## Background
A small firm builds end-of-line test cells for car instrument clusters, about ten a year, each to order for one customer. The cell is a free-standing cabinet with a dark space, in which a camera reads the powered cluster's dials and display. An operator loads every cluster by hand.

## Goals
- Test clusters 200 to 320 mm wide, up to 167 mm high, 60 mm deep and 3 kg. No point of the face may be seen more than 12° off square.
- From start to a contacted cluster: 4 s at most.
- Change to another cluster type in 5 minutes: one person, one hand tool, 10 kg to lift at most. Changed parts return within 0.1 mm.
- Read the code on the cluster's back, show results on a VESA 100 monitor and print a label.
- Give the operator a lit place, screened from glare, to judge the cluster by eye.

## Constraints
- The cluster's back has a shroud 10 mm proud, with 2 × 20 contacts at 2.54 mm, a coaxial contact 42 mm off centre, and two 4.3 mm guide holes 64 mm apart. Its two mounting ears are 340 mm apart.
- Overall at most 3.2 m long, 1.2 m wide, 2.5 m high and 320 kg. Two people must be able to move it without a truck.
- Side aisles are 600 mm wide and stay free during access. Each side needs an opening of 400 × 550 mm. Behind the cell, 1 m is free.
- Loading height 0.9 to 1.2 m; cluster's middle within 450 mm of the front edge; headroom 1.9 m.
- It must not tip at 300 N sideways, 1.5 m up.
- In a hall at 500 lux, the test space stays below 1 lux.
- Powered motion that a hand can reach presses with 75 N at most.
- Supply: 230 V, 800 W; air at 7 bar.
- Cost aim: €45,000 a cell, instruments included.

**Design reasoning**

### How far away the camera must stand
The largest face has a half diagonal of √(160² + 83.5²) = 180 mm. To see its corner within 12°, the lens must stand at least 180 / tan 12° = 849 mm away. I set it 980 mm from the face, which gives 10.4°. A 35 mm lens then needs a sensor about 13 mm wide, for a field of 13 / 35 × 980 = 364 mm.

A 200 mm cluster fills the same picture at 980 × 200 / 320 = 612 mm. So the camera travels 380 mm forward and 20 mm back from its normal place.

The tunnel could stand upright, but above a table at working height the lens would be over 2.1 m up, out of reach for adjustment. A mirror would shorten the tunnel, but adds a surface to align and clean, and the length limit doesn't force it. The tunnel lies flat, in a frame 2,000 mm long and 750 mm wide.

### Getting the cluster in, and the light and hands out
The cluster faces the camera and turns its back to the operator. A drawer would bring it closer to him, but would drag 40 contact leads and a coaxial cable along. I keep the nest fixed, with the cluster's middle 394 mm from the shelf's edge, and close the front with a lifting shutter. That also makes the dark.

Under the raised shutter, the opening is 297 mm high. Carried over the fixture's highest fitting, the cluster has only 32 mm of air above it. That is tight, but a higher opening needs more shutter stroke and time.

A 16 mm bore cylinder moves the shutter. At 6 bar it would push with 121 N, too much for a hand. A tamper-proof regulator gives it 2.4 bar, and a sealed relief valve opens at 2.6 bar: 201 mm² × 0.26 MPa = 52 N, less about 10 N of seal friction, leaves 42 N. A spring balancer carries the shutter's 22 N, so the cylinder only has to move it. A sensing edge stops it on a hand.

An electric axis would do the same, but with a drive and its safety functions to pay for. Air is needed for the clamps anyway.

### Holding and contacting
Two printed PA12 nests carry the cluster's 30 N. Two 16 mm cylinders press soft pads on its ears with 120 N each at 6 bar, against posts on the nests. The probes add 60 N in the same direction, so each post takes 150 N. At its root, 28 mm below the ear's middle, that is 150 × 28 / (35.7 × 18² / 6) = 2.2 MPa, little beside the 45 MPa or so at which sintered PA12 breaks, also with a notch and creep.

The contact slide has a 20 mm bore and pushes with 188 N at 6 bar. The cluster should feel only the probes' springs, so two adjustable M6 screws end the stroke at 30 of the cylinder's 40 mm and take the other 128 N. The probe block floats 0.5 mm each way and finds the connector with two tapered pins.

Clamps and slide press harder than a hand may feel. They get air only through a two-channel guard valve, which opens when the shutter is proved shut. Opening a side leaf dumps all air.

### Changing the cluster type
Everything that belongs to one cluster stands on one 12 mm aluminium base with two handles. Two star knobs hold it, and one plug carries its leads and air. The plug's two M5 screws need the only tool.

The base drops on a 10 mm round pin and a 12 mm diamond pin, 300 mm apart, in hardened bushes. The unlike sizes prevent reversed fitting. With 0.035 mm of play in each bush, the far edge can move 0.0175 + 0.035 × 273 / 300 = 0.05 mm either way.

The camera's travel and height lock by levers, and its tilt by a knob. A sprung nut drags on the column with about 18 N, so the 9 N camera head doesn't drop when its lever is loose.

### A frame for ten different customers
The frame is bolted from slotted 45 mm aluminium profile. Its 39 m weigh 2.1 kg/m, or 82 kg. Welded 40 × 40 × 3 steel tube would weigh about 135 kg, and need a welding jig and paint. Slots also let a customer's extra bracket go anywhere.

The deck is one 10 mm aluminium plate of about 32 kg. It gives fixture pins, baffle and camera rail one common face, with loading at working height. PC, supplies, air and mains gear lie below it, for stability.

Four levelling castors are rated at 250 kg each. If an uneven floor leaves 280 kg on two opposite corners, each carries 140 kg.

### Dark walls that open into a narrow aisle
A hinged side door 700 mm wide would block a 600 mm aisle. Each side gets two sliding leaves of black 5 mm PVC. They stand 8 mm in the sill and 11 mm in the header, with 10 mm above them, so they also lift out. Brushes close the overlap, pile strips the jambs, and the roof laps the headers by 10 mm. A black baffle with a 240 × 170 mm window keeps stray reflections from the lens. Rear doors are hinged, because there is room behind.

### The operator's place
A canopy reaches 780 mm forward, with a lamp and a curtain rail. It hangs from a beam above the roof to give headroom. Monitor and label printer stand at the front, and a barcode reader on the deck looks up at the cluster's back as it passes. A box-tube boom lies across the canopy arms and runs out to the far side.

### Making ten a year
No part that we make needs a mould. Profiles are sawn, drilled and tapped in jigs. Plates and PVC sheets are routed, which asks for open outlines and inside corners no tighter than the cutter. Most sheet metal parts are cut by laser, and folded where needed; the clamps' and lights' brackets are sawn from angle. Nests are sintered from nylon powder, so a new cluster shape needs no mould; their dowel holes are reamed. The relay board is our own, as it must serve this connector's 40 lines. Cylinders, valves, instruments and locks are bought.

### Cables, assembly and service
The loom and coaxial cable roll in free loops of 63 and 31 mm radius, over nine cable diameters. Most other leads to the tunnel rise through brush grommets and lidded trunking. The isolator hangs on the frame and its shaft couples to the door, so no mains cable crosses a hinge.

The side frames are bolted first, then joined by cross members. The floor slides in bare and is equipped in place. Deck, fixture, camera stand, door frames and shutter follow, then canopy and panels. For service, leaves lift out, panels unscrew, and the rear doors open on the mains gear.

### Check against the brief
- Viewing angle: met; 10.4° at 320 mm wide, 10.7° for a 200 × 105 mm face at the nearest setting, 600 mm. A face of 200 × 167 mm needs at least 613 mm, which the travel allows.
- Start to contact: 300/200 + 25/50 + 30/30 = 3.0 s of motion; valve delays to be tested.
- Changeover: one hex key; time to be tested. Fixture estimated at 9 kg, to be weighed. Return: ±0.05 mm, so 0.099 mm between two settings at nominal fits; 0.1 mm isn't shown, as the bushes' F7 bores alone vary by 0.015 mm and more. The pins must be paired with their bushes for less play, and the return measured.
- Cluster size, weight and connections: met for the 320 mm cluster; smaller ones need their own fixture.
- Code, monitor, label: provided; reading to be tested. Lit, screened place: lamp, canopy and rail provided; the curtain isn't in the model yet, and must be added.
- Size: met; 2,830 × 1,051 × 2,204 mm over canopy, handles, boom and stack light.
- Mass: estimated at 260 to 280 kg, to be weighed. Moving by two people: to be tested.
- Side openings: met; 471 × 655 mm remain at the smaller travel, clear of the trunking and the leaf's switch, with nothing swinging into the aisle. Rear doors need about 660 mm; beyond square they reach behind the neighbouring aisle.
- Loading height 1,082 mm, reach 394 mm, headroom 2,085 mm: met.
- Tipping: 260 × 9.81 × 0.295 / 1.5 = 500 N, with wheels turned inward and the weight central: met on that estimate.
- Stray light: to be tested.
- Hand force: 42 N static, or 52 N if the seals don't drag, of 75 N allowed: met. The impact at 200 mm/s isn't worked out; to be measured.
- Power: 285 W of mains units, plus 300 W from the two supplies (24 V × 10 A, and 20 V × 3 A behind its fuse) at 85% efficiency, is 638 W: met. Air: regulated to 6.5 bar, met.
- Cost: not costed; parts and hours must be priced against the €45,000 before release. Bolted profile, air cylinders and mould-free parts serve it.

Weak spots still open: the 32 mm above the cluster at loading, which the buyer's operators must try; if it is too little, the nests' posts and the upright air fittings of slide and clamps must become lower. ±0.1 mm between the printed nests' dowels, which the nylon must take up as strain until one hole of each nest is made a slot. Only 5 mm of PVC beside the curtain rail's holes, so the rail must be bent narrower. And the deck's square-cut edges, which need breaking by hand; its drawing must say so.

design.py (build123d, millimetres) builds the pieces and their assembly, and ends with product, the parts list, where each made piece names the folder of its shop programs. Its other words: bodies: what moves as one, the first standing still; joins: how the copies of a body hold; joints: a tree, each at 0 in the pose drawn; stops: copies that meet at the end of a range; cables: drawn only; order: each copy with the way it comes from, and how far; show: about six seconds of the product at work; bends: pressed aside as the other moves; carries: the load of its use; yearly: how many are made in a year; spec: the ratings, loads, sizes and flows of such a product; drives: what moves each axis; tools: tool points with their payload. Part 1 of 6:

FILE: design.py
"""End-of-line test cell for instrument clusters: a dark tunnel with a nest at the front and a camera at the rear.

x runs from the front face of the front posts to the rear, y across from the middle, z up from the floor."""
import math
from collections import defaultdict, namedtuple
from contextlib import contextmanager
from functools import cache

from build123d import *


X, Y, Z = Vector(1, 0, 0), Vector(0, 1, 0), Vector(0, 0, 1)
SIDES = (-1, 1)  # near and far
LOW = (Align.CENTER, Align.CENTER, Align.MIN)


def at(point, z=Z, x=None):
    """A place: its origin, and the ways that its z and x point."""
    return Plane(origin=point, x_dir=x or (Y if abs(z.X) > 0.9 else X), z_dir=z).location


def spot(place, *point):
    """Where a point of a placed piece lies."""
    return (place * Pos(*point)).position


def heading(place, way=Z):
    return spot(place, *way) - place.position


def grid(dx, dy, x=0, y=0):
    return [(x + i * dx / 2, y + j * dy / 2) for i in SIDES for j in SIDES]


# ---------------------------------------------------------------- sizes

CLEAR = {3: 3.4, 4: 4.5, 5: 5.5, 6: 6.6, 8: 9, 12: 13.5}  # clearance holes
NUT_ACCESS = {4: 12, 5: 14}  # a box tube is bolted by one wall only; nut and socket pass the other
LEAD_IN = 0.5  # chamfer at the mouth of a seat
RIB = 0.08  # caps, plugs and bushes hold by crush ribs or a knurl, drawn as a plain shank so much over its hole
PILE_BEND, GROMMET_SQUEEZE = 1.5, 0.6  # pile and bristles bend so far, and are drawn as a felt block that far into what they seal
PITCH = {3: 0.5, 4: 0.7, 5: 0.8, 6: 1, 8: 1.25, 12: 1.75, 16: 1.5, 22: 1.5}

# Profile 45 x 45 with slot 10; its core is the tap drill of M12
P, CORNER = 45, 3
H = P / 2
SLOT, LIP, SLOT_WIDE, SLOT_DEEP, SLOT_FLOOR = 10.2, 4.5, 20.4, 14, 13.2
CORE, HOLLOW, HOLLOW_WALL = 10.2, 8, 2
BOLT, BOLT_TAP, KEY_HOLE = 12, 30, 8  # central bolts, and the holes that their key passes

# Frame
LENGTH, WIDTH, ROOF_Z, TOP_Z, CAP = 2000, 750, 1900, 2150, 3
INNER = WIDTH - 2 * P
SIDE_Y, INNER_Y = (WIDTH - P) / 2, INNER / 2
FLOOR_Z, DECK_Z, DECK_T = 405, 1040, 10
DIVIDER_X, MIDDLE_X, REAR_X = 755 + H, 1455 + H, LENGTH - H
UPRIGHT_X, TABLE_Z = MIDDLE_X - P, DECK_Z + DECK_T
BOTTOM_RAIL_Z, DECK_RAIL_Z, SILL_Z, ROOF_RAIL_Z, BEAM_Z = FLOOR_Z - H, DECK_Z - H, TABLE_Z + H, ROOF_Z - H, TOP_Z - H
LINTEL_Z, MONITOR_Z = 1350 + H, 1705
CROSS_X = (H, DIVIDER_X, MIDDLE_X, REAR_X)
UPRIGHT_SCREWS, UPRIGHT_HEAD_HOLE = (1250, 1700), 14
CORNER_LEG, CORNER_W, CORNER_T, CORNER_RIB, CORNER_HOLE = 42, 24, 6, 3, 26  # brackets at the middle posts, where no key reaches a central bolt

# Legs
CASTOR_H, CASTOR_HOLES, WHEEL_D, WHEEL_W, WHEEL_TRAIL = 82, 58, 50, 25, 40
THUMB_D, THUMB_H, THUMB_Z = 42, 8, -40
FOOT, FOOT_T, FOOT_R, BOLT_SEAT, BOLT_SEAT_DEEP = 80, 20, 3, 20, 12
POST_Z = CASTOR_H + FOOT_T
GUSSET_X, GUSSET_Z, GUSSET_FLANGE, GUSSET_WEB, GUSSET_TIP, GUSSET_R = 105, 130, 8, 5, 3, 9
GUSSET_RAIL_HOLES, GUSSET_POST_HOLES = (35, 72), (40, 90)

# Panels: their screws stand along the top, bottom and side edges, measured from the middle of the opening
PANEL_T, PANEL_GAP, PANEL_SEAT, SCREW_INSET = 5, 0.5, 12.5, 11
Opening = namedtuple("Opening", "width height top bottom sides")
BAY_H, UPPER_H, REAR_BAY = DECK_Z - P - FLOOR_Z, ROOF_Z - P - DECK_Z, REAR_X - MIDDLE_X - P
FRONT_BAY_PANEL = Opening(DIVIDER_X - H - P, BAY_H, (-200, 200), (), ())
MIDDLE_BAY_PANEL = Opening(MIDDLE_X - DIVIDER_X - P, BAY_H, (-175, 155), (-175, 155), (-128, 128))
REAR_BAY_PANEL = Opening(REAR_BAY, BAY_H, (0,), (0,), (-175, 175))
UPPER_SIDE_PANEL = Opening(REAR_BAY, UPPER_H, (0,), (0,), (-257, 257))
KNEE_PANEL = Opening(INNER, BAY_H, (), (), (-220, 220))
BULKHEAD = Opening(INNER, ROOF_Z - P - TABLE_Z, (), (), (-260, 260))
TOP_PANEL = Opening(INNER, TOP_Z - P - ROOF_Z, (), (), (-50, 50))
REAR_SHELF = Opening(REAR_BAY, INNER, (-140, 140), (-140, 140), ())
SHEET_T, BEND_R = 3, 4
ROOF_LAP, ROOF_ENDS, SCREW_Y = 10, 12, 250
GROMMET_HOLE, LEAD_HOLE = 38, 20

# Sliding leaves and their twin tracks, which are the profile system's stock sections: a shallow one below, a deep one above
TRACK_GROOVE, TRACK_OFFSET, TRACK_WALL, TRACK_BASE, TRACK_KEY_HOLE = 6, 11, 2.5, 3, 10.5
SILL_TRACK_H, SILL_GROOVE, HEADER_TRACK_H, HEADER_GROOVE = 35, 8, 30, 21  # a leaf stands 11 in the header, rises 10 more, and lifts out
DOOR_RAIL = UPRIGHT_X - H - P
TRACK_SCREWS = (100, DOOR_RAIL / 2, DOOR_RAIL - 100)
LEAF_W, LEAF_H, JAMB_T = 710, 714, 3
LEAF_TRAVEL = {-1: 520, 1: 560}  # on each side, until the rear leaf's handle is a finger's room of 30 from the front leaf
LEAF_Z, OPENING_Z = SILL_Z + H + SILL_TRACK_H - SILL_GROOVE, SILL_Z + H + SILL_TRACK_H
OPENING_H = ROOF_Z - P - HEADER_TRACK_H - OPENING_Z
FRONT_LEAF_X, REAR_LEAF_X = P + JAMB_T, UPRIGHT_X - H - JAMB_T - LEAF_W
HANDLE_HOLES = 130
FRONT_HANDLE, REAR_HANDLE, FAR_HANDLE = (47, 358), (618, 388), (660, 383)  # on the leaf, from its front lower corner
FRONT_MAGNET, REAR_MAGNET, MAGNET_HOLES = (47, 31), (660, 31), 17
SPARE_HANDLE, SPARE_HOLE = (660, 358), 6.5
PEEP, PEEP_HOLE, PEEP_COVER_D, PEEP_EYE_D, PEEP_DROP, PEEP_T = (358, 348), 40, 56, 16, 53, 3
STIFFENER_W, STIFFENER_T, STIFFENER_L, STIFFENER_Z = 20, 8, 670, 18  # bars inside each leaf keep it in its grooves when it is leant on
FRONT_STIFFENERS, REAR_STIFFENERS = (72, 697), (13, 697)
BRUSH_X, BRUSH_W, PAD_H = 10, 10, 13  # the brush ends under a soft pad, so that its leaf can be lifted
LEAF_SWITCH_X, LEAF_SWITCH_L, LEAF_SWITCH_HOLES, LEAF_SWITCH_FOOT = 45, 80, 64, 4  # the front leaf's switch, from the track's front end
LEAF_SWITCH_SCREWS = [LEAF_SWITCH_X + s * LEAF_SWITCH_HOLES / 2 for s in SIDES]

# Rear doors
DOOR_GAP, SEAL, SEAL_SQUEEZE = 1.5, 10, 2.5
HINGE_OUT, HINGE_Y, HINGE_HOLES, HINGE_REACH, DOOR_SWING = 4.5, INNER_Y - 1, 36, 24, 173
FRAME_W, FRAME_D, FRAME_WALL, FRAME_INSET, FRAME_END_SCREW = 40, 20, 2, 12.5, 15  # box tube inside the seal; hinges, handle and locks are bolted to it
STILE_Y = INNER_Y - FRAME_INSET - FRAME_W / 2
TRANSOM_L, TRANSOM_SCREWS = 2 * (STILE_Y - PANEL_GAP) - FRAME_W, (-262, -90, 90, 262)
LOCK_HOLE, LOCK_HOLES, LOCK_GRIP, LOCK_CASE, DOOR_HANDLE_Y = 19.5, 34, PANEL_T + FRAME_D, P - PANEL_T - FRAME_D, 290  # the cams turn in behind the post
LOCK_SPACER, CAM_RAMP = 8, (8, 3)  # spacers in the stile bear the pull of the locks' screws
Door = namedtuple("Door", "z height hinge_side hinges handle locks middle_screw")
UPPER_DOOR = Door(DECK_Z, UPPER_H, 1, (1200, 1700), 1240, (1120, 1775), 1480)
LOWER_DOOR = Door(FLOOR_Z, BAY_H, -1, (520, 880), 635, (475, 925), 770)
OUTLET, AIR_HOLE = (60, 860), 115

# The isolator hangs from the frame, and its shaft enters the handle as the lower door shuts
ISOLATOR, ISOLATOR_X, ISOLATOR_HOLE, SHAFT_D, SHAFT_PIN = (-185, 880), 1924, 16, 8, (3, 14)
ISOLATOR_BRACKET_W, ISOLATOR_BRACKET_H, ISOLATOR_BRACKET_FOOT, ISOLATOR_BRACKET_HOLES = 110, 150, 62, 70

# Canopy, curtain rail and boom
CANOPY_REACH, CANOPY_Z, CANOPY_R = 780, TOP_Z - P - PANEL_T, INNER_Y - PANEL_GAP
CANOPY_NOSE_X, CANOPY_END_X = CANOPY_R - CANOPY_REACH, H - PANEL_SEAT - PANEL_T - PANEL_GAP
ARM_L, ARM_Y, CANOPY_SCREWS = 447, 252.5, (-60, -240, -420)
LAMP_X, LAMP_HOLE = -255, 200
LAMP_LEAD, LAMP_PASS, LAMP_PASS_HOLE = (62, -60), (-25, CANOPY_Z - 22), 12  # through the roof, then the top panel and the canopy
ROD_D, ROD_R, ROD_END_X, ROD_DROP = 10, 318, 85, 5
ROD_Z = CANOPY_Z - ROD_DROP - ROD_D / 2
ROD_PASS_HOLE = 13  # the rail hangs from the canopy, and its ends pass the top panel freely, wherever bending leaves them
ROD_HANGERS = [*[(x, s * ROD_R) for x in (-100, -400) for s in SIDES], (CANOPY_NOSE_X - ROD_R, 0)]
BOOM_X, BOOM_Y, BOOM_W, BOOM_H, BOOM_WALL = -345, (-275, 635), 20, 25, 2
SADDLE_L, SADDLE_W, SADDLE_H, SADDLE_HOLES, SADDLE_SEAT, SADDLE_SEAT_DEEP = 56, 40, 20, 38, 10, 6
STACK_LIGHT, STACK_FOOT_H, TIER_H, TIER_D = (195, -260), 110, 61, 66

# Front: shelf, buttons, monitor and label printer
SHELF, SHELF_R, BUTTON_HOLE = 104, 10, 22.3  # 22 mm panel buttons
BUTTON_RECESS, BUTTON_RECESS_DEEP = 40, 5  # they clamp 5 at most, so the shelf is thinned from below
START_BUTTON, STOP_BUTTON = (-56, -285), (-49, 285)
BOX, BOX_H, BOX_WALL, BOX_Y, BOX_HOLES, BOX_BOSS, BOX_GRIP, BOX_NOTCH = 88, 40, 3, 282, 70, 16, 12, (72, 28)
VESA, MONITOR_LEAD, MONITOR_PANEL_LAP = 100, (200, 1790), (10, 20)  # VESA 100
RESET_BUTTON = (-150, 1460)  # y and z, under the monitor
PRINTER_PIVOT, PRINTER_LEAN, PRINTER_ARM = (-31, SIDE_Y, 839), 33, 187
PRINTER_TRAY, PRINTER_TRAY_SCREWS, PRINTER_SEAT = (55, 207, 185), (75, 180), (120, 74)
PRINTER_LEAD, PRINTER_SOCKETS = (255, PRINTER_PIVOT[2]), (-58, 6)  # in the knee panel, and in the printer's upper end

# Shutter
SHUTTER_X, SHUTTER_T, SHUTTER_W, SHUTTER_H, SHUTTER_LIFT, EDGE_H, EDGE_GRIP, EDGE_SQUEEZE = 50, 2, 618, 360, 300, 25, 8, 2.5
EDGE_Z = TABLE_Z + SHUTTER_LIFT - EDGE_SQUEEZE
SHUTTER_Z = EDGE_Z + EDGE_H - EDGE_GRIP
GUIDE_T, GUIDE_W, GUIDE_L, GUIDE_GROOVE, GUIDE_DEEP, GUIDE_SCREW, GUIDE_TAP = 12, 32, 675, 3, 12, 15, 14
GUIDE_LEADS, GUIDE_LEAD_HOLE = (1403, 1413), 5.5  # the leads of the shutter's switch and of the reset button pass the guide
SLOT_PLUG_H, CORNER_SEAL_W = 30, 15
LIFT_X, LIFT_BODY, HANGER, HANGER_T, HANGER_HOLES, HANGER_BORE = 80, 352, (8, 152, 96), 6, 40, 16.5
LIFT_TAIL_Z = ROOF_Z - P - HANGER_T
LUG, LUG_T, LUG_W, LUG_STUDS, LUG_STUD_DROP = 40, 4, 76, 36, 26
LUG_Z = LIFT_TAIL_Z - LIFT_BODY - 28
ROD_SPACER, ROD_WASHER, ROD_FLOAT, ROD_END_PLAY = 8, (22, 2), 2.5, 0.5  # the lug floats on the rod, so the guides alone take a push on the blade
BAR_W, BAR_D, BAR_WALL, BAR_L, BAR_LEVELS, BAR_STUDS = 25, 15, 2, 590, (40, 175, 310), (-270, -90, 90, 270)  # box tubes across the blade: 100 N move the lug by 1
BALANCER_D, ROPE_Y, ROPE_R, TERMINAL_H = 80, 30, 30, 16  # of its 1000 of rope, 288 are out with the shutter up and 588 with it shut
BALANCER = (LIFT_X + ROPE_R, ROPE_Y)
SHUTTER_SWITCH_Y, SHUTTER_SWITCH_H, SHUTTER_SWITCH_HOLES = -230, 26, 40
SHUTTER_MAGNET = (SHUTTER_SWITCH_Y, LINTEL_Z + H + SHUTTER_SWITCH_H / 2 + SHUTTER_LIFT - SHUTTER_Z)  # on the blade; it faces the switch when the shutter is shut
EDGE_LEAD_Y, EDGE_CLIPS, CLIP_OUT, CORD_OUT, BAR_LEAD_HOLE = -150, (1470, 1575), BAR_D / 2, 18, 6

# Trunking behind each guide, and holders along the roof member
RISER_W, RISER_H, RISER_L, RISER_Z, RISER_FOOT_SCREW = 30, 40, 670, 1065, 1200
RISER_X, RISER_Y = P + GUIDE_T, INNER_Y - GUIDE_SCREW
LOOM_BLOCKS, LOOM_BORE, LOOM_OUT = (-255, -185, -95), 16, 13

# Fixture
NEST_X, BASE_T, BASE_X, BASE_W, BASE_R = 260, 12, (-170, 135), 500, 10
Locator = namedtuple("Locator", "point pin bush")  # the pins differ, so the fixture goes on one way only; bushes to DIN 179
ROUND_PIN, DIAMOND_PIN = Locator((-138, -150), 10, 15), Locator((-138, 150), 12, 18)
LOCATORS, PIN_SHANK, PIN_PRESS, PIN_BALL_Z, PIN_NOSE_Z, DIAMOND_LAND, BUSH_PLAY = (ROUND_PIN, DIAMOND_PIN), 8, 0.03, 3, 10, 2, 0.035  # shanks s6, in the deck's H7 holes
KNOBS, GRIPS, GRIP_SEAT, GRIP_SEAT_DEEP = ((-140, -215), (95, 215)), ((-28, -228), (-28, 228)), 11, 7  # the handles lie across the centre of gravity
CLUSTER_W, CLUSTER_H, CLUSTER_D, EAR_X, EAR_T, SHROUD, NEST_PLAY, LIP_PLAY = 320, 167, 60, 22, 4, 10, 0.3, 0.6
SEAT_H, WORK_H, CLAMP_Y, CLAMP_STROKE, CONTACT_STROKE = 20, 48, 170, 25, 30
NEST_FOOT, NEST_POST, NEST_LIP, NEST_LEAD = (-16, 88, 90, 196), (18, 86), (15, 125, 151, 30), (14, 26)  # a lead-in is 14 wide and 26 high
NEST_SCREWS, NEST_DOWELS, DOWEL_D, DOWEL_IN, SLEEVE_D, SLEEVE_PLAY, SLEEVE_FLANGE = ((78, 104), (8, 180)), ((-6, 104), (78, 180)), 6, 9, 8, 0.3, 1
SEAT_SWITCH, SEAT_SWITCH_SIZE, SEAT_SWITCH_HOLES, SEAT_SWITCH_GRIP, SEAT_LEAD_WAY = (31, 120), (38, 14, 17), 24, 8, (5, 14)  # a cluster that lies upside down clears them by 6
ANGLE_H, ANGLE_FOOT, ANGLE_T, ANGLE_HOLE_X = 70, 40, 6, 26  # stock angle of the clamp and swivel brackets
CLAMP_BRACKET_W, CLAMP_BRACKET_HOLES, CLAMP_HOLES, CLAMP_BODY, CLAMP_ROD, PAD_T, PAD_SQUEEZE = 40, 22, 18, 60, 4.5, 10, 2  # 120 N squeeze the pad by 1.7, so the piston stalls short of its end
CLAMP_X = EAR_X + PAD_SQUEEZE - CLAMP_STROKE - PAD_T - CLAMP_ROD - CLAMP_BODY
SLIDE_STROKE, SLIDE_BODY, SLIDE_NOSE, SLIDE_W, SLIDE_H, SLIDE_HOLES, SLIDE_SEAT_DEEP, SLIDE_DOWEL_Y = 40, 77, 16, 83, 36, (24, 34), 5, 30
SLIDE_RISER_H = WORK_H - SLIDE_H / 2  # the cylinder pushes on the axis of the probes
CARRIER_W, CARRIER_T, CARRIER_CHANNEL, CARRIER_HOLES, CARRIER_DOWELS, CARRIER_DOWEL_D = 186, 20, 14, 42, 24, 4
BLOCK_T, BLOCK_W, BLOCK_H, BLOCK_R, BLOCK_HOLES, BLOCK_FLOAT, BLOCK_GAP, SHOULDER = 11.8, 100, 44, 3, 30, 0.5, 1, (6, 12)
BLOCK_X = -SHROUD - BLOCK_GAP - CONTACT_STROKE - BLOCK_T
CARRIER_X = BLOCK_X - CARRIER_T
SLIDE_X = CARRIER_X - SLIDE_NOSE - SLIDE_BODY
STOP_SCREW_Y, STOP_SCREW_DROP, STOP_SCREW_L, STOP_SCREW_IN = 61, 15, 80, 12  # two screws end the stroke short of the cylinder's own end; they set the probes' depth by 3 either way
STOP_BLOCK_L, STOP_BLOCK_W, STOP_BLOCK_H, STOP_BLOCK_HOLES, STOP_BLOCK_TAP, STOP_BLOCK_BORE = 30, 15, 42, 16, 14, 7
STOP_BLOCK_X = CARRIER_X + CONTACT_STROKE + STOP_SCREW_IN - STOP_SCREW_L + STOP_BLOCK_L / 2
GLAND_Y, GLAND_THREAD, GLAND_PITCH, GLAND_H, CONNECTOR_T, CONNECTOR_PAD = 82, 12, 1.5, 21, 9, (16, 12, 7)
Loop = namedtuple("Loop", "side d clip bend_x")  # a lead rolls in a U from its gland on the carrier to its clip on the base; bend_x: where the U starts, with the slide back
LOOM_LOOP, COAX_LOOP = Loop(-1, 7, (-74, -202), -100), Loop(1, 3, (-94, 126), -116)  # radius 63 and 31: nine diameters and more
CLIP_W, CLIP_WALL, CLIP_REACH = 12, 2, 11
GLUE_PLAY = 0.04  # sockets and pins are set in epoxy: at their size a press fit is within the drill's scatter, or cracks the block
PROBE_D, PROBE_TAIL, PROBE_PITCH, PROBE_COLUMNS, PROBE_OUT = 1.4, 0.8, 2.54, 20, 9  # 2 x 20 contacts at 0.1 inch
PROBES = [((i - (PROBE_COLUMNS - 1) / 2) * PROBE_PITCH, s * PROBE_PITCH / 2) for s in SIDES for i in range(PROBE_COLUMNS)]
COAX, COAX_D, COAX_TAIL = (42, 0), 5, 9  # the video link's probe
PIN_D, PIN_OUT, PIN_IN, PIN_TIP, PIN_TAPER, PIN_LEAD, PIN_Y = 4, 14, 10, 2, 5, 0.5, 32
PIN_GROOVE, PIN_GROOVE_W, PIN_GROOVE_Z = 3.5, 2, -6  # keys the pin into its glue
TRAY, TRAY_L, TRAY_W, TRAY_H, TRAY_SLOT, TRAY_SCREWS = (112, -40), 400, 40, 25, 18, (-140, 140)  # the duct that gathers the fixture's leads and tubes
SADDLE_X, SADDLE_SLOTS = -4, (-2, 0, 1, 2)
SOCKET, SOCKET_BODY, SOCKET_CUT, SOCKET_HOLES, SOCKET_FLANGE, SOCKET_H, HOOD_H = (490, -295), (120, 43), (108, 35), (130, 32), 4, 28, 56  # industrial connector of size 24 B, on the deck
SOCKET_TAIL, HOOD_ENTRY = 22, SOCKET_H + HOOD_H / 2
PLUG_LOCKS, PLUG_LUG, HOOD_LUG_T, SOCKET_LUG_T = ((35, -27), (-35, 27)), 12, 8, 14  # two screws lock the hood to the socket

# Barcode reader: it lies on the sill in front of the shutter, under the cluster's way in, and looks up at its back within 45 degrees of square
READER, READER_TILT, READER_SEAT, READER_LEAD, READER_LEAD_Z = (16, 32), 25, 28, (-14, -60), 965
READER_BRACKET_W, READER_BRACKET_H, READER_BRACKET_FOOT, READER_HOLE_X, READER_FEET, READER_HOLES = 50, 44, 48, 38, 28, 25

# Camera stand, baffle and lights
LENS_Z, COLUMN_X, RAIL_Y, CAMERA_TRAVEL, CAMERA_LIFT, CAMERA_TILT = 1165, 1385, 100, (-380, 20), 75, 10
SLIDER_L, SLIDER_W, SLIDER_T, SLIDER_CHEEK, SLIDER_PLAY, SLIDER_R, COLUMN_SEAT_DEEP = 130, 61, 15, 10, 0.4, 3, 7
TENON, KEYWAY, GLIDER_PLAY = (9.7, 2), (10, 2.5), 0.15  # wide and high: the slide nuts key into the sliders
COLUMN_GROOVE, BUFFER = (P + 0.3, 2), (44, 7, 5)  # the groove squares the column to the rail
CARRIAGE_COLUMN, CARRIAGE_LEVER, CARRIAGE_GLIDER, LIFT_LEVER, LIFT_PIVOT, LIFT_BRAKE, TILT_R, PIVOT_D, CRADLE_PLAY = 5, -45, 50, 20, -50, 50, 32, 8, 0.3
BRAKE_D, BRAKE_HOLE, SPRING_D, SPRING_WIRE, SPRING_COILS, SPRING_FREE, SPRING_FITTED = 10, 10.5, 14, 1.5, 3, 18, 12  # 45 N on two faces drag with 18 N; the camera's head weighs 9 N
CARRIAGE_X, COLUMN_Z = COLUMN_X - CARRIAGE_COLUMN, TABLE_Z + P + SLIDER_T - COLUMN_GROOVE[1]
CAMERA_RAIL, COLUMN_L = SLIDER_L + CAMERA_TRAVEL[1] - CAMERA_TRAVEL[0], BUFFER[2] + SLIDER_L + 2 * CAMERA_LIFT
CAMERA_RAIL_X, RAIL_SCREWS = CARRIAGE_X + CAMERA_TRAVEL[0] - SLIDER_L / 2, (1000, 1370)
LIFT_Z = COLUMN_Z + (BUFFER[2] + COLUMN_L) / 2
PIVOT_Z = LIFT_Z + LIFT_PIVOT
STOP_L, STOP_T = 57, 5
CAMERA_H, CAMERA_HOLES, CRADLE_T, CRADLE_R, CRADLE_W, CRADLE_FOOT, CRADLE_H = 29, (20, 30), 4, 5, 56, 85, 102
CRADLE_Z, CRADLE_REACH = LENS_Z - CAMERA_H / 2 - CRADLE_T, RAIL_Y - H - SLIDER_T
BAFFLE_X, BAFFLE_T, BAFFLE_W, BAFFLE_H, BAFFLE_FOOT, BAFFLE_WINDOW, BAFFLE_SCREWS = 800, 2, 640, 420, 36, (240, 170), (-200, 0, 200)
SIGHT_WINDOW, SIGHT_WINDOW_AT = (170, 100), (-215, 1365)  # y and z; the peep hole sees the cluster through it, and it lies above the light bars' way to the lens
SWIVEL_W, SWIVEL_HOLES = 30, (30, 55)
SWIVELS = ((620, -270, -40, 34), (620, 270, 40, -34))  # the light bars: x, y, turn, and how far aside the lead goes down
SWIVEL_LEADS = [tuple(spot(Pos(x, y) * Rot(0, 0, turn), -ANGLE_HOLE_X - 11, aside))[:2] for x, y, turn, aside in SWIVELS]
DECK_GROMMETS = ((81, -306), (81, 306), (1200, -280))
DECK_EARTH, FRAME_EARTH, FLOOR_EARTH, SHELF_EARTH = (1300, 280), 1340, (1695, -20), (-110, 250)  # under the deck, on the far deck rail, on the floor and under the rear shelf

# Lower bays
FLOOR_X, FLOOR_FLANGE, FLOOR_PLAY, FOOT_HOLE_X = (12, LENGTH - 16), 40, 2, 22
AIR_PLATE, AIR_PLATE_H, AIR_PLATE_W, AIR_PLATE_FOOT, AIR_PLATE_SCREWS = (380, 0), 400, 520, 60, (-220, 0, 220)
BOARD, BOARD_T, BOARD_AT, STANDOFF_D, STANDOFF_L = (220, 150), 1.6, (-130, 150), 4.2, 12
BOARD_HOLES = [(u, v) for u in (-105, 0, 105) for v in (-70, 70)] + [(105, 0), (56, -46)]  # the last two bear the push on the fuse holders
BOARD_PLUGS = {"24 V": (-88, -69), "Cluster supply": (35, -69), "CAN": (82, -69), "Loom": (52, 66), "USB": (-108, 45)}
BRIDGE, BRIDGE_SPAN, BRIDGE_H, BRIDGE_W, BRIDGE_FOOT, BRIDGE_SCREWS = (1120, -40), 400, 190, 340, 36, (-130, 130)
BACKPLATE_T, BACKPLATE_R, BACKPLATE_Z, BACKPLATE_H, BACKPLATE_FLANGE, BACKPLATE_SET, BACKPLATE_BOLTS = 2, 2, 730, 500, 36, 20, (-180, 180)
SHIM_T = 1.5  # the plate goes in with this play at each side; shims then fill what the bends have left of it
BACKPLATE_Y = INNER_Y - SHIM_T
DIN_L, DIN_ROWS, DUCT_ROWS, DIN_SCREWS, EARTH_STUD = 560, (-110, 110), (0, 220), (-265, 265), (290, -210)  # rail 35 x 7.5, EN 60715
CLINCH_HOLE, CLINCH_NUTS = 6.4, [EARTH_STUD, *[(u, v) for u in DIN_SCREWS for v in DIN_ROWS + DUCT_ROWS]]
FLOOR_DUCT_L, FLOOR_DUCT_X, FLOOR_DUCT_Y, FLOOR_DUCT_SCREWS = 1450, 850, 280, (-580, 0, 580)
DUCT_W, DUCT_H, DUCT_WALL, DUCT_PITCH, DUCT_SLOT = 50, 40, 2, 40, 14

# Bought units that are screwed to a plate from behind: their M5 holes, and where they stand on it.
MAINS_SOCKETS = range(-100, 101, 50)
VALVES = (-36, -12, 12, 36)  # near clamp, contact slide, far clamp, shutter
PORT_D, PORT_PITCH, PORT_Z, PORT_DEEP, MAIN_TUBE = 13.16, 1.337, 21, 9, 8  # G1/4
FITTING_H, FITTING_THREAD, ELBOW_AXIS, ELBOW_REACH = 21, 7, 15.5, 23.5
COUPLER_T, COUPLER_SPIGOT, REGULATOR_W, SAFETY_VALVE_W, VALVE_BLOCK_L = 8, 12, 42, 56, 130  # filter regulator, dump valve and guard valve are modules of one series, plugged face to face
DUMP_Y, MODULE_Z = 150, 200
REGULATOR_Y, GUARD_Y = DUMP_Y + COUPLER_T + (SAFETY_VALVE_W + REGULATOR_W) / 2, DUMP_Y - COUPLER_T - SAFETY_VALVE_W
EARTH_WAYS, EARTH_WAY_Z = (-14, 0, 14), 7
UNIT_HOLES = {
    "Test computer": grid(240, 200), "Cluster supply": grid(170, 240), "Video analyser": grid(240, 280), "Filter fan": grid(105, 105),
    "Outlet filter": grid(105, 105), "Bus interface": [(0, -40), (0, 40)], "Socket strip": [(-140, 0), (140, 0)], "Mains inlet": [(-24, 0), (24, 0)],
    "Air inlet": [(-20, 0), (20, 0)], "Filter regulator": [(-14, 0), (14, 0)], "Dump valve": [(-18, -12), (18, 12)], "Guard valve": [(-18, -12), (18, 12)], "Pressure switch": [(-9, 0), (9, 0)],
    "Valve block": grid(110, 70), "Shutter regulator": [(-10, 0), (10, 0)], "Relief valve": [(-10, 0), (10, 0)], "Shutter balancer": [(-18, 0), (18, 0)],
    "Isolator": [(-32, 0), (32, 0)], "Cord clamp": [(-30, 0), (30, 0)], "Stack light foot": [(-21, 0), (21, 0)], "Label printer": [(-45, 0), (65, 0)],
    "Light bar": [(0, z) for z in SWIVEL_HOLES], "Barcode reader": [(0, s * READER_HOLES / 2) for s in SIDES], "Earth bar": [(-27, 0), (27, 0)],
}
FLOOR_UNITS = {"Test computer": (*BRIDGE, 0), "Socket strip": (1120, 205, 0), "Filter fan": (690, -130, 0), "Air inlet": (AIR_PLATE[0] - REGULATOR_Y - REGULATOR_W / 2 - ELBOW_AXIS, -150, 0),
               "Mains inlet": (1640, -170, 0), "Earth bar": (1640, -95, 0), "Cord clamp": (1800, ISOLATOR[0], 90)}  # x, y and turn
AIR_MODULES = {"Filter regulator": (REGULATOR_Y, MODULE_Z), "Dump valve": (DUMP_Y, MODULE_Z), "Guard valve": (GUARD_Y, MODULE_Z)}
AIR_UNITS = {"Pressure switch": (118, 290), "Valve block": (-100, 290), "Shutter regulator": (-220, 350), "Relief valve": (-220, 270)}
BRIDGE_UNITS = {"Cluster supply": (-70, 0), "Bus interface": (120, 0)}
DIN_UNITS = {"Breaker": (-200, 0), "Mains filter": (-120, 0), "Contactor": (-40, 0), "Control supply": (40, 0), "Mains terminals": (170, 0),
             "Signal terminals": (-185, 1), "Safety relay": (-80, 1), "Network switch": (-40, 1), "Controller": (75, 1)}  # along the rail, and its row


# ---------------------------------------------------------------- features

def block(x0, x1, y0, y1, z0, z1, mode=Mode.ADD):
    with Locations((x0, y0, z0)):
        Box(x1 - x0, y1 - y0, z1 - z0, align=Align.MIN, mode=mode)


def boss(d, height, points=((0, 0, 0),), way=Z, mode=Mode.ADD):
    """Round bosses that start at the points and run along way."""
    with Locations(*[at(Vector(*p), way) for p in points]):
        Cylinder(d / 2, height, align=LOW, mode=mode)


def bore(d, depth, points=((0, 0, 0),), way=Z):
    boss(d, depth, points, way, Mode.SUBTRACT)


def lead_in(d, points, z):
    with Locations(*[(x, y, z - LEAD_IN) for x, y in points]):
        Cone(d / 2, d / 2 + LEAD_IN, LEAD_IN, align=LOW, mode=Mode.SUBTRACT)


def slab(length, width, height, radius, origin=(0, 0, 0), mode=Mode.ADD):
    """A box with rounded upright edges that stands on origin."""
    with BuildSketch(Plane(origin)) as plan:
        RectangleRounded(length, width, radius)
    extrude(plan.sketch, height, mode=mode)


def holes(d, points):
    """Round holes in the open sketch."""
    with Locations(*points):
        Circle(d / 2, mode=Mode.SUBTRACT)


def pair(point, spacing):
    return [(point[0], point[1] + s * spacing / 2) for s in SIDES]


def unit_holes(units):
    return [tuple(spot(Pos(x, y) * Rot(0, 0, sum(turn)), u, v))[:2] for name, (x, y, *turn) in units.items() for u, v in UNIT_HOLES[name]]


def folded(middle_line, thickness, radius):
    """The section of a bent sheet, from the corners of its middle line in x and z."""
    with BuildSketch(Plane.XZ) as section:
        with BuildLine():
            FilletPolyline(*middle_line, radius=radius + thickness / 2)
        trace(line_width=thickness)
    return section.sketch


def ell(foot, height, thickness):
    return [(foot, thickness / 2), (thickness / 2, thickness / 2), (thickness / 2, height)]


# ---------------------------------------------------------------- sawn pieces

SLOT_HALF = [(SLOT / 2, H), (SLOT / 2, H - LIP), (SLOT_WIDE / 2, H - LIP), (SLOT_WIDE / 2, H - SLOT_DEEP + (SLOT_WIDE - SLOT_FLOOR) / 2), (SLOT_FLOOR / 2, H - SLOT_DEEP)]
SLOT_OUTLINE = [(-x, y) for x, y in SLOT_HALF] + SLOT_HALF[::-1]


@cache
def profile_section():
    with BuildSketch() as section:
        RectangleRounded(P, P, CORNER)
        with PolarLocations(0, 4):
            Polygon(*SLOT_OUTLINE, align=None, mode=Mode.SUBTRACT)
        with Locations(*grid(P - 2 * HOLLOW_WALL - HOLLOW, P - 2 * HOLLOW_WALL - HOLLOW)):
            Rectangle(HOLLOW, HOLLOW, mode=Mode.SUBTRACT)
        Circle(CORE / 2, mode=Mode.SUBTRACT)
    return section.sketch


def profile_bar(start, end, taps, keys_x=(), keys_y=()):
    """A length of profile along z, tapped at its start (1 tap) or at both ends (2), with key holes across it along x and y."""
    with BuildPart() as bar:
        extrude(profile_section(), end - start)
        for z, way in ((0, Z), (end - start, -Z))[:taps]:
            bore(BOLT, BOLT_TAP, [(0, 0, z)], way)
        if keys_x:
            bore(KEY_HOLE, P, [(-H, 0, z - start) for z in keys_x], X)
        if keys_y:
            bore(KEY_HOLE, P, [(0, -H, z - start) for z in keys_y], Y)
    return bar.part


@cache
def make_front_post():
    return profile_bar(POST_Z, TOP_Z - CAP, 1, (BOTTOM_RAIL_Z, DECK_RAIL_Z, SILL_Z, ROOF_RAIL_Z), (BOTTOM_RAIL_Z, DECK_RAIL_Z, LINTEL_Z, MONITOR_Z, ROOF_RAIL_Z, BEAM_Z))


@cache
def make_rear_post():
    levels = (BOTTOM_RAIL_Z, DECK_RAIL_Z, ROOF_RAIL_Z)
    return profile_bar(POST_Z, ROOF_Z - CAP, 1, levels, levels)


@cache
def make_middle_post():
    levels = (DECK_RAIL_Z, ROOF_RAIL_Z)
    return profile_bar(FLOOR_Z, ROOF_Z - CAP, 1, levels, levels)


@cache
def make_divider():
    return profile_bar(0, BAY_H, 2)


@cache
def make_bottom_rail():
    return profile_bar(P, LENGTH - P, 2, (DIVIDER_X, MIDDLE_X), (DIVIDER_X, MIDDLE_X))


@cache
def make_deck_rail():
    return profile_bar(P, MIDDLE_X - H, 2, (DIVIDER_X,), (DIVIDER_X,))


@cache
def make_short_rail():
    return profile_bar(0, REAR_BAY, 2)


@cache
def make_sill():
    return profile_bar(0, DOOR_RAIL, 2)


@cache
def make_header():
    return profile_bar(P, P + DOOR_RAIL, 2, (), (DIVIDER_X,))


@cache
def make_door_upright():
    with BuildPart() as upright:
        add(profile_bar(TABLE_Z, ROOF_Z - CAP, 0, (SILL_Z, ROOF_RAIL_Z)))
        screws = [(-H, 0, z - TABLE_Z) for z in UPRIGHT_SCREWS]
        bore(CLEAR[8], P, screws, X)
        bore(UPRIGHT_HEAD_HOLE, LIP, screws, X)
    return upright.part


@cache
def make_cross_member():
    return profile_bar(0, INNER, 2)


@cache
def make_front_beam():
    """Its holes pass the key for the canopy arms at the top, and the buttons' leads under the deck."""
    return profile_bar(-INNER_Y, INNER_Y, 2, (), (-ARM_Y, ARM_Y))


@cache
def make_canopy_arm():
    return profile_bar(0, ARM_L, 1)


@cache
def make_printer_arm():
    return profile_bar(0, PRINTER_ARM, 1)


@cache
def make_camera_rail():
    return profile_bar(0, CAMERA_RAIL, 2)


@cache
def make_camera_column():
    return profile_bar(0, COLUMN_L, 2)


def track_section(height, groove):
    """Twin track: its base lies on y = 0, and three hollows run beside and under the grooves."""
    inner, outer = TRACK_OFFSET - TRACK_GROOVE / 2, TRACK_OFFSET + TRACK_GROOVE / 2
    under, top = height - groove - TRACK_WALL, height - TRACK_WALL
    with BuildSketch() as section:
        with Locations((0, height / 2)):
            RectangleRounded(P, height, TRACK_WALL)
        with Locations((-TRACK_OFFSET, height), (TRACK_OFFSET, height)):
            Rectangle(TRACK_GROOVE, 2 * groove, mode=Mode.SUBTRACT)
        with Locations((0, (TRACK_BASE + top) / 2)):
            Rectangle(2 * (inner - TRACK_WALL), top - TRACK_BASE, mode=Mode.SUBTRACT)
        for s in SIDES:
            corners = [(inner, TRACK_BASE), (H - TRACK_WALL, TRACK_BASE), (H - TRACK_WALL, top), (outer + TRACK_WALL, top), (outer + TRACK_WALL, under), (inner, under)]
            Polygon(*[(s * x, y) for x, y in corners][::s], align=None, mode=Mode.SUBTRACT)
    return section.sketch


def track(height, groove):
    with BuildPart() as part:
        extrude(track_section(height, groove), DOOR_RAIL)
        bore(CLEAR[5], TRACK_BASE, [(0, 0, z) for z in TRACK_SCREWS], Y)
        bore(TRACK_KEY_HOLE, TRACK_WALL, [(0, height, z) for z in TRACK_SCREWS], -Y)
    return part.part


@cache
def make_sill_track():
    with BuildPart() as part:
        add(track(SILL_TRACK_H, SILL_GROOVE))
        bore(CLEAR[5], SILL_TRACK_H, [(0, 0, z) for z in LEAF_SWITCH_SCREWS], Y)
    return part.part


@cache
def make_header_track():
    return track(HEADER_TRACK_H, HEADER_GROOVE)


@cache
def make_leaf_stiffener():
    with BuildPart() as stiffener:
        Box(STIFFENER_W, STIFFENER_T, STIFFENER_L, align=LOW)
    return stiffener.part


def box_tube(width, depth, wall, length, cross_holes=()):
    """It runs along z; cross_holes: the sizes in its seat wall at -y and in its back wall, x and z."""
    with BuildPart() as tube:
        with BuildSketch():
            Rectangle(width, depth)
            Rectangle(width - 2 * wall, depth - 2 * wall, mode=Mode.SUBTRACT)
        extrude(amount=length)
        for *sizes, x, z in cross_holes:
            for d, s in zip(sizes, SIDES):
                bore(d, wall, [(x, s * depth / 2, z)], -s * Y)
    return tube.part


def stile_screws(d, side):
    levels = (d.z + FRAME_INSET + FRAME_END_SCREW, d.middle_screw, d.z + d.height - FRAME_INSET - FRAME_END_SCREW)
    return [(side * STILE_Y, z) for z in levels]


def transom_levels(d):
    return d.z + FRAME_INSET + FRAME_W / 2, d.z + d.height - FRAME_INSET - FRAME_W / 2


def lock_screws(d):
    return [p for z in d.locks for p in pair((-d.hinge_side * STILE_Y, z), LOCK_HOLES)]


def stile_holes(d, side):
    """What passes the door on that side: the hole's size in the sheet and in the stile's two walls, and its y and z in the cell."""
    nuts, fittings = stile_screws(d, side), []
    if side == d.hinge_side:
        nuts += [p for z in d.hinges for p in pair((side * (HINGE_Y - HINGE_REACH), z), HINGE_HOLES)]
    else:
        fittings += [(CLEAR[6], CLEAR[6], NUT_ACCESS[5], *p) for p in pair((side * DOOR_HANDLE_Y, d.handle), HANDLE_HOLES)]
        fittings += [(LOCK_HOLE, LOCK_HOLE, LOCK_HOLE, side * STILE_Y, z) for z in d.locks]
        fittings += [(CLEAR[5], LOCK_SPACER + 0.2, CLEAR[5], *p) for p in lock_screws(d)]
    return fittings + [(CLEAR[5], CLEAR[5], NUT_ACCESS[5], *p) for p in nuts]


def stile(d, side):
    cross_holes = [(seat, back, y - side * STILE_Y, z - d.z - FRAME_INSET) for _, seat, back, y, z in stile_holes(d, side)]
    return box_tube(FRAME_W, FRAME_D, FRAME_WALL, d.height - 2 * FRAME_INSET, cross_holes)


@cache
def make_upper_hinge_stile():
    return stile(UPPER_DOOR, UPPER_DOOR.hinge_side)


@cache
def make_upper_lock_stile():
    return stile(UPPER_DOOR, -UPPER_DOOR.hinge_side)


@cache
def make_lower_hinge_stile():
    return stile(LOWER_DOOR, LOWER_DOOR.hinge_side)


@cache
def make_lower_lock_stile():
    return stile(LOWER_DOOR, -LOWER_DOOR.hinge_side)


@cache
def make_door_transom():
    return box_tube(FRAME_W, FRAME_D, FRAME_WALL, TRANSOM_L, [(CLEAR[5], NUT_ACCESS[5], 0, TRANSOM_L / 2 + y) for y in TRANSOM_SCREWS])


@cache
def make_shutter_bar():
    """The sensing edge's lead passes through it."""
    with BuildPart() as part:
        add(box_tube(BAR_W, BAR_D, BAR_WALL, BAR_L, [(CLEAR[4], NUT_ACCESS[4], 0, BAR_L / 2 + y) for y in BAR_STUDS]))
        bore(BAR_LEAD_HOLE, BAR_W, [(-BAR_W / 2, 0, BAR_L / 2 + EDGE_LEAD_Y)], X)
    return part.part


STOP_BLOCK_TAPS = [(s * STOP_BLOCK_HOLES / 2, 0) for s in SIDES]


@cache
def make_stop_block():
    """The stop screw runs through it, and its head lands on the -x face."""
    with BuildPart() as part:
        Box(STOP_BLOCK_L, STOP_BLOCK_W, STOP_BLOCK_H, align=LOW)
        bore(STOP_BLOCK_BORE, STOP_BLOCK_L, [(-STOP_BLOCK_L / 2, 0, WORK_H - STOP_SCREW_DROP)], X)
        bore(6, STOP_BLOCK_TAP, STOP_BLOCK_TAPS)
    return part.part


@cache
def make_boom():
    with BuildPart() as boom:
        add(box_tube(BOOM_W, BOOM_H, BOOM_WALL, BOOM_Y[1] - BOOM_Y[0]))
        for d, side in ((CLEAR[5], 1), (TRACK_KEY_HOLE, -1)):  # the screws' heads pass the top wall
            bore(d, BOOM_WALL, [(0, side * BOOM_H / 2, s * ARM_Y - BOOM_Y[0]) for s in SIDES], -side * Y)
    return boom.part


def guide_section():
    with BuildSketch() as section:
        Rectangle(GUIDE_T, GUIDE_W, align=(Align.CENTER, Align.MAX))
        with Locations((0, -GUIDE_W)):
            Rectangle(GUIDE_GROOVE, 2 * GUIDE_DEEP, mode=Mode.SUBTRACT)
    return section.sketch


@cache
def make_shutter_guide():
    with BuildPart() as guide:
        extrude(guide_section(), GUIDE_L)
        bore(CLEAR[5], GUIDE_T, [(-GUIDE_T / 2, -GUIDE_SCREW, z - TABLE_Z) for z in (LINTEL_Z, MONITOR_Z)], X)
        bore(GUIDE_LEAD_HOLE, GUIDE_T, [(-GUIDE_T / 2, -GUIDE_SCREW, z - TABLE_Z) for z in GUIDE_LEADS], X)
        bore(5, GUIDE_T, [(-GUIDE_T / 2, -GUIDE_SCREW, RISER_FOOT_SCREW - TABLE_Z)], X)
        bore(5, GUIDE_TAP, [(0, -GUIDE_SCREW, 0)])
    return guide.part


def angle(foot, height, wall, width):
    """A length of stock angle: the heel lies along y, the foot along x."""
    with BuildPart() as part:
        with BuildSketch(Plane.XZ):
            Polygon((0, 0), (foot, 0), (foot, wall), (wall, wall), (wall, height), (0, height), align=None)
        extrude(amount=width / 2, both=True)
    return part.part


@cache
def make_clamp_bracket():
    with BuildPart() as bracket:
        add(angle(ANGLE_FOOT, ANGLE_H, ANGLE_T, CLAMP_BRACKET_W))
        bore(CLEAR[5], ANGLE_T, pair((ANGLE_HOLE_X, 0), CLAMP_BRACKET_HOLES))
        bore(CLEAR[4], ANGLE_T, [(0, y, z) for y, z in grid(CLAMP_HOLES, CLAMP_HOLES, 0, WORK_H)], X)
    return bracket.part


@cache
def make_swivel_bracket():
    with BuildPart() as bracket:
        add(angle(ANGLE_FOOT, ANGLE_H, ANGLE_T, SWIVEL_W))
        bore(CLEAR[6], ANGLE_T, [(ANGLE_HOLE_X, 0)])
        bore(CLEAR[5], ANGLE_T, [(0, 0, z) for z in SWIVEL_HOLES], X)
    return bracket.part


LUG_REACH = LIFT_X - SHUTTER_X - SHUTTER_T


@cache
def make_shutter_lug():
    with BuildPart() as lug:
        add(angle(LUG, LUG, LUG_T, LUG_W))
        bore(ROD_SPACER + 2 * ROD_FLOAT, LUG_T, [(LUG_REACH, 0)])
        bore(CLEAR[4], LUG_T, [(LUG_REACH, -ROPE_Y)])
        bore(CLEAR[4], LUG_T, [(0, s * LUG_STUDS / 2, LUG_STUD_DROP) for s in SIDES], X)
    return lug.part


@cache
def make_curtain_rail():
    with BuildPart() as rail:
        with BuildLine() as path:
            Line((ROD_END_X, -ROD_R), (CANOPY_NOSE_X, -ROD_R))
            ThreePointArc((CANOPY_NOSE_X, -ROD_R), (CANOPY_NOSE_X - ROD_R, 0), (CANOPY_NOSE_X, ROD_R))
            Line((CANOPY_NOSE_X, ROD_R), (ROD_END_X, ROD_R))
        with BuildSketch(Plane((ROD_END_X, -ROD_R, 0), z_dir=X)):
            Circle(ROD_D / 2)
        sweep(path=path.wire())
        bore(4, 2 * ROD_D, [(x, y, -ROD_D) for x, y in ROD_HANGERS])
    return rail.part

# ---------------------------------------------------------------- routed panels

def edge_screws(opening):
    """Each screw of a panel: the point on the opening's edge beside it, and the way in from there."""
    w, h = opening.width / 2, opening.height / 2
    return [*[(Vector(u, h), -Y) for u in opening.top], *[(Vector(u, -h), Y) for u in opening.bottom], *[(Vector(s * w, v), -s * X) for s in SIDES for v in opening.sides]]


def panel(opening, *more_holes, thickness=PANEL_T):
    with BuildPart() as part:
        with BuildSketch():
            Rectangle(opening.width - 2 * PANEL_GAP, opening.height - 2 * PANEL_GAP)
            holes(CLEAR[5], [edge + way * SCREW_INSET for edge, way in edge_screws(opening)])
            for d, points in more_holes:
                holes(d, points)
        extrude(amount=thickness)
    return part.part


@cache
def make_front_bay_panel():
    return panel(FRONT_BAY_PANEL)


@cache
def make_middle_bay_panel():
    return panel(MIDDLE_BAY_PANEL)


@cache
def make_rear_bay_panel():
    return panel(REAR_BAY_PANEL)


@cache
def make_upper_side_panel():
    return panel(UPPER_SIDE_PANEL)


@cache
def make_knee_panel():
    return panel(KNEE_PANEL, (GROMMET_HOLE, [(PRINTER_LEAD[0], PRINTER_LEAD[1] - FLOOR_Z - BAY_H / 2)]), (LEAD_HOLE, [(READER_LEAD[1], READER_LEAD_Z - FLOOR_Z - BAY_H / 2)]))


@cache
def make_bulkhead():
    return panel(BULKHEAD)


@cache
def make_top_panel():
    return panel(TOP_PANEL, (ROD_PASS_HOLE, [(s * ROD_R, ROD_Z - ROOF_Z - TOP_PANEL.height / 2) for s in SIDES]), (LAMP_PASS_HOLE, [(LAMP_LEAD[1], LAMP_PASS[1] - ROOF_Z - TOP_PANEL.height / 2)]))


def leaf(handle, magnet, *more_holes):
    with BuildPart() as part:
        with BuildSketch():
            Rectangle(LEAF_W, LEAF_H, align=Align.MIN)
            holes(CLEAR[6], pair(handle, HANDLE_HOLES))
            holes(CLEAR[4], pair(magnet, MAGNET_HOLES))
            for d, points in more_holes:
                holes(d, points)
        extrude(amount=PANEL_T)
    return part.part


@cache
def make_front_leaf():
    return leaf(FRONT_HANDLE, FRONT_MAGNET)


@cache
def make_near_rear_leaf():
    return leaf(REAR_HANDLE, REAR_MAGNET, (SPARE_HOLE, pair(SPARE_HANDLE, HANDLE_HOLES)), (PEEP_HOLE, [PEEP]), (CLEAR[4], [(PEEP[0], PEEP[1] + PEEP_DROP)]))


@cache
def make_far_rear_leaf():
    return leaf(FAR_HANDLE, REAR_MAGNET)


@cache
def make_peep_cover():
    """Hangs from its eye at the origin."""
    sine = (PEEP_COVER_D - PEEP_EYE_D) / 2 / PEEP_DROP
    cosine = math.sqrt(1 - sine * sine)
    eye, disc = Vector(cosine, sine) * PEEP_EYE_D / 2, Vector(cosine, sine) * PEEP_COVER_D / 2 - Y * PEEP_DROP
    with BuildPart() as cover:
        with BuildSketch():
            Circle(PEEP_EYE_D / 2)
            with Locations((0, -PEEP_DROP)):
                Circle(PEEP_COVER_D / 2)
            Polygon((eye.X, eye.Y), (-eye.X, eye.Y), (-disc.X, disc.Y), (disc.X, disc.Y), align=None)
            holes(SHOULDER[0] + 0.4, [(0, 0)])
        extrude(amount=PEEP_T)
    return cover.part


def door(d, *more_holes):
    """x and y of the piece are y and z of the cell, from the middle of the opening's lower edge."""
    with BuildPart() as part:
        with BuildSketch():
            with Locations((0, d.height / 2)):
                Rectangle(INNER - 2 * DOOR_GAP, d.height - 2 * DOOR_GAP)
            holes(CLEAR[5], [(y, z - d.z) for y in TRANSOM_SCREWS for z in transom_levels(d)])
            for size, _, _, y, z in stile_holes(d, -1) + stile_holes(d, 1):
                holes(size, [(y, z - d.z)])
            for size, points in more_holes:
                holes(size, [(y, z - d.z) for y, z in points])
        extrude(amount=PANEL_T)
    return part.part


@cache
def make_upper_door():
    return door(UPPER_DOOR)


@cache
def make_lower_door():
    return door(LOWER_DOOR, (BUTTON_HOLE, [ISOLATOR]), (AIR_HOLE, [OUTLET]), (CLEAR[5], unit_holes({"Outlet filter": OUTLET})))


ROOF_SCREWS = [(x, s * SCREW_Y) for x in CROSS_X for s in SIDES]


@cache
def make_roof():
    """Laps over the headers, which keeps the light out."""
    with BuildPart() as roof:
        with BuildSketch():
            with Locations((LENGTH / 2, 0)):
                Rectangle(LENGTH - 2 * ROOF_ENDS, INNER + 2 * ROOF_LAP)
            with Locations(*[(0, s * (INNER_Y + P - PANEL_GAP)) for s in SIDES]):
                RectangleRounded(2 * (P + BEND_R), 2 * P, BEND_R, mode=Mode.SUBTRACT)
            holes(CLEAR[5], ROOF_SCREWS + unit_holes({"Stack light foot": STACK_LIGHT}))
            holes(LEAD_HOLE, [STACK_LIGHT, LAMP_LEAD])
        extrude(amount=PANEL_T)
    return roof.part


@cache
def make_canopy():
    with BuildPart() as canopy:
        with BuildSketch():
            with Locations((CANOPY_NOSE_X, 0)):
                Circle(CANOPY_R)
                Rectangle(CANOPY_END_X - CANOPY_NOSE_X, 2 * CANOPY_R, align=(Align.MIN, Align.CENTER))
            holes(LAMP_HOLE, [(LAMP_X, 0)])
            holes(LAMP_PASS_HOLE, [(LAMP_PASS[0], LAMP_LEAD[1])])
            holes(CLEAR[5], [(x, s * ARM_Y) for x in CANOPY_SCREWS for s in SIDES])
            holes(CLEAR[4], ROD_HANGERS)
        extrude(amount=PANEL_T)
    return canopy.part



AIR_PLATE_HOLES = [(AIR_PLATE[0] - v, AIR_PLATE[1] + AIR_PLATE_FOOT - FOOT_HOLE_X) for v in AIR_PLATE_SCREWS]
BRIDGE_HOLES = [(s * (BRIDGE_SPAN / 2 + FOOT_HOLE_X), v) for s in SIDES for v in BRIDGE_SCREWS]
FLOOR_DUCT_HOLES = [(FLOOR_DUCT_X + u, s * FLOOR_DUCT_Y) for s in SIDES for u in FLOOR_DUCT_SCREWS]
FLOOR_SCREWS = [(x, s * SCREW_Y / 2) for x in CROSS_X for s in SIDES]


FLOOR_LINE = [(s * (INNER_Y - FLOOR_PLAY - SHEET_T / 2), z) for s, z in ((-1, FLOOR_FLANGE), (-1, SHEET_T / 2), (1, SHEET_T / 2), (1, FLOOR_FLANGE))]


def on_floor(points):
    return [(y, sum(FLOOR_X) / 2 - x) for x, y in points]


@cache
def make_floor():
    """A channel along y; it lies in the cell a quarter turned. Its flanges stiffen it, and are its grips as it slides in on the cross members."""
    screws = [FLOOR_EARTH] + FLOOR_SCREWS + unit_holes(FLOOR_UNITS) + AIR_PLATE_HOLES + FLOOR_DUCT_HOLES + [(BRIDGE[0] + u, BRIDGE[1] + v) for u, v in BRIDGE_HOLES]
    with BuildPart() as floor:
        extrude(folded(FLOOR_LINE, SHEET_T, BEND_R), (FLOOR_X[1] - FLOOR_X[0]) / 2, both=True)
        bore(CLEAR[5], SHEET_T, on_floor(screws))
        for d, name in ((AIR_HOLE, "Filter fan"), (LEAD_HOLE + 5, "Mains inlet"), (LEAD_HOLE, "Air inlet")):
            bore(d, SHEET_T, on_floor([FLOOR_UNITS[name][:2]]))
    return floor.part


ISOLATOR_LINE, ISOLATOR_DROP = ell(ISOLATOR_BRACKET_FOOT, ISOLATOR_BRACKET_H, SHEET_T), DECK_Z - P - ISOLATOR[1]
ISOLATOR_FEET = pair((REAR_X - ISOLATOR_X, 0), ISOLATOR_BRACKET_HOLES)


@cache
def make_isolator_bracket():
    with BuildPart() as bracket:
        extrude(folded(ISOLATOR_LINE, SHEET_T, BEND_R), ISOLATOR_BRACKET_W / 2, both=True)
        bore(CLEAR[5], SHEET_T, ISOLATOR_FEET)
        bore(CLEAR[5], SHEET_T, [(0, u, ISOLATOR_DROP) for u, _ in UNIT_HOLES["Isolator"]], X)
        bore(ISOLATOR_HOLE, SHEET_T, [(0, 0, ISOLATOR_DROP)], X)
    return bracket.part


READER_UP, READER_BACK = Z.rotate(Axis.Y, READER_TILT), X.rotate(Axis.Y, READER_TILT)
READER_TOP = READER_UP * READER_BRACKET_H + READER_BACK * SHEET_T / 2
READER_LINE = [(READER_BRACKET_FOOT, SHEET_T / 2), (SHEET_T / 2 / math.tan(math.radians(45 - READER_TILT / 2)), SHEET_T / 2), (READER_TOP.X, READER_TOP.Z)]


@cache
def make_reader_bracket():
    """Its heel lies along y, and its wall leans back over the foot."""
    with BuildPart() as bracket:
        extrude(folded(READER_LINE, SHEET_T, BEND_R), READER_BRACKET_W / 2, both=True)
        bore(CLEAR[5], SHEET_T, pair((READER_HOLE_X, 0), READER_FEET))
        bore(CLEAR[5], SHEET_T, [READER_UP * READER_SEAT + Y * v for _, v in UNIT_HOLES["Barcode reader"]], READER_BACK)
    return bracket.part


SHELF_LEAD, SHELF_CABLES = (-185, -200), 9  # the grommet, and the pitch of the three cables in it


@cache
def make_rear_shelf():
    return panel(REAR_SHELF, (CLEAR[5], [SHELF_EARTH, *UNIT_HOLES["Video analyser"]]), (GROMMET_HOLE, [SHELF_LEAD]), thickness=SHEET_T)


MONITOR_PANEL_SCREWS = [(s * SCREW_Y, z - MONITOR_Z) for s in SIDES for z in (LINTEL_Z, ROOF_RAIL_Z)]


@cache
def make_monitor_panel():
    """Laps the posts, the lintel and the roof member, which keeps the light out."""
    with BuildPart() as part:
        with BuildSketch():
            with Locations((0, (LINTEL_Z + ROOF_RAIL_Z) / 2 - MONITOR_Z)):
                Rectangle(INNER + 2 * MONITOR_PANEL_LAP[0], ROOF_RAIL_Z - LINTEL_Z + 2 * MONITOR_PANEL_LAP[1])
            holes(CLEAR[5], MONITOR_PANEL_SCREWS)
            holes(CLEAR[4], grid(VESA, VESA))
            holes(GROMMET_HOLE, [(-MONITOR_LEAD[0], MONITOR_LEAD[1] - MONITOR_Z)])
            holes(BUTTON_HOLE, [(-RESET_BUTTON[0], RESET_BUTTON[1] - MONITOR_Z)])
        extrude(amount=SHEET_T)
    return part.part


@cache
def make_printer_tray():
    start, end, width = PRINTER_TRAY
    with BuildPart() as tray:
        with BuildSketch():
            with Locations(((start + end) / 2, width / 2 - H)):
                RectangleRounded(end - start, width, CORNER)
            holes(CLEAR[5], [(u, 0) for u in PRINTER_TRAY_SCREWS] + unit_holes({"Label printer": PRINTER_SEAT}))
        extrude(amount=SHEET_T)
    return tray.part


LUG_SCREWS = [(s * LUG_STUDS / 2, LUG_Z - LUG_STUD_DROP - SHUTTER_Z) for s in SIDES]
BAR_SCREWS = [(y, z) for z in BAR_LEVELS for y in BAR_STUDS]
SHUTTER_STUDS = LUG_SCREWS + BAR_SCREWS


@cache
def make_shutter():
    with BuildPart() as shutter:
        with BuildSketch():
            with Locations((0, SHUTTER_H / 2)):
                RectangleRounded(SHUTTER_W, SHUTTER_H, CORNER)
            holes(4, SHUTTER_STUDS)
            holes(CLEAR[4], [(SHUTTER_MAGNET[0] + s * MAGNET_HOLES / 2, SHUTTER_MAGNET[1]) for s in SIDES])
        extrude(amount=SHUTTER_T)
    return shutter.part


@cache
def make_cylinder_hanger():
    start, end, width = HANGER
    with BuildPart() as hanger:
        with BuildSketch():
            with Locations(((start + end) / 2, 0)):
                RectangleRounded(end - start, width, CORNER)
            holes(CLEAR[8], pair((H, 0), HANGER_HOLES))
            holes(HANGER_BORE, [(LIFT_X, 0)])
            holes(CLEAR[5], unit_holes({"Shutter balancer": (BALANCER[0], -BALANCER[1])}))
        extrude(amount=HANGER_T)
    return hanger.part


@cache
def make_end_stop():
    with BuildPart() as stop:
        with BuildSketch():
            with Locations((STOP_L / 2 - H, 0)):
                RectangleRounded(STOP_L, P, CORNER)
            holes(CLEAR[12], [(0, 0)])
        extrude(amount=STOP_T)
    return stop.part


BAFFLE_LINE = ell(BAFFLE_FOOT, BAFFLE_H, BAFFLE_T)
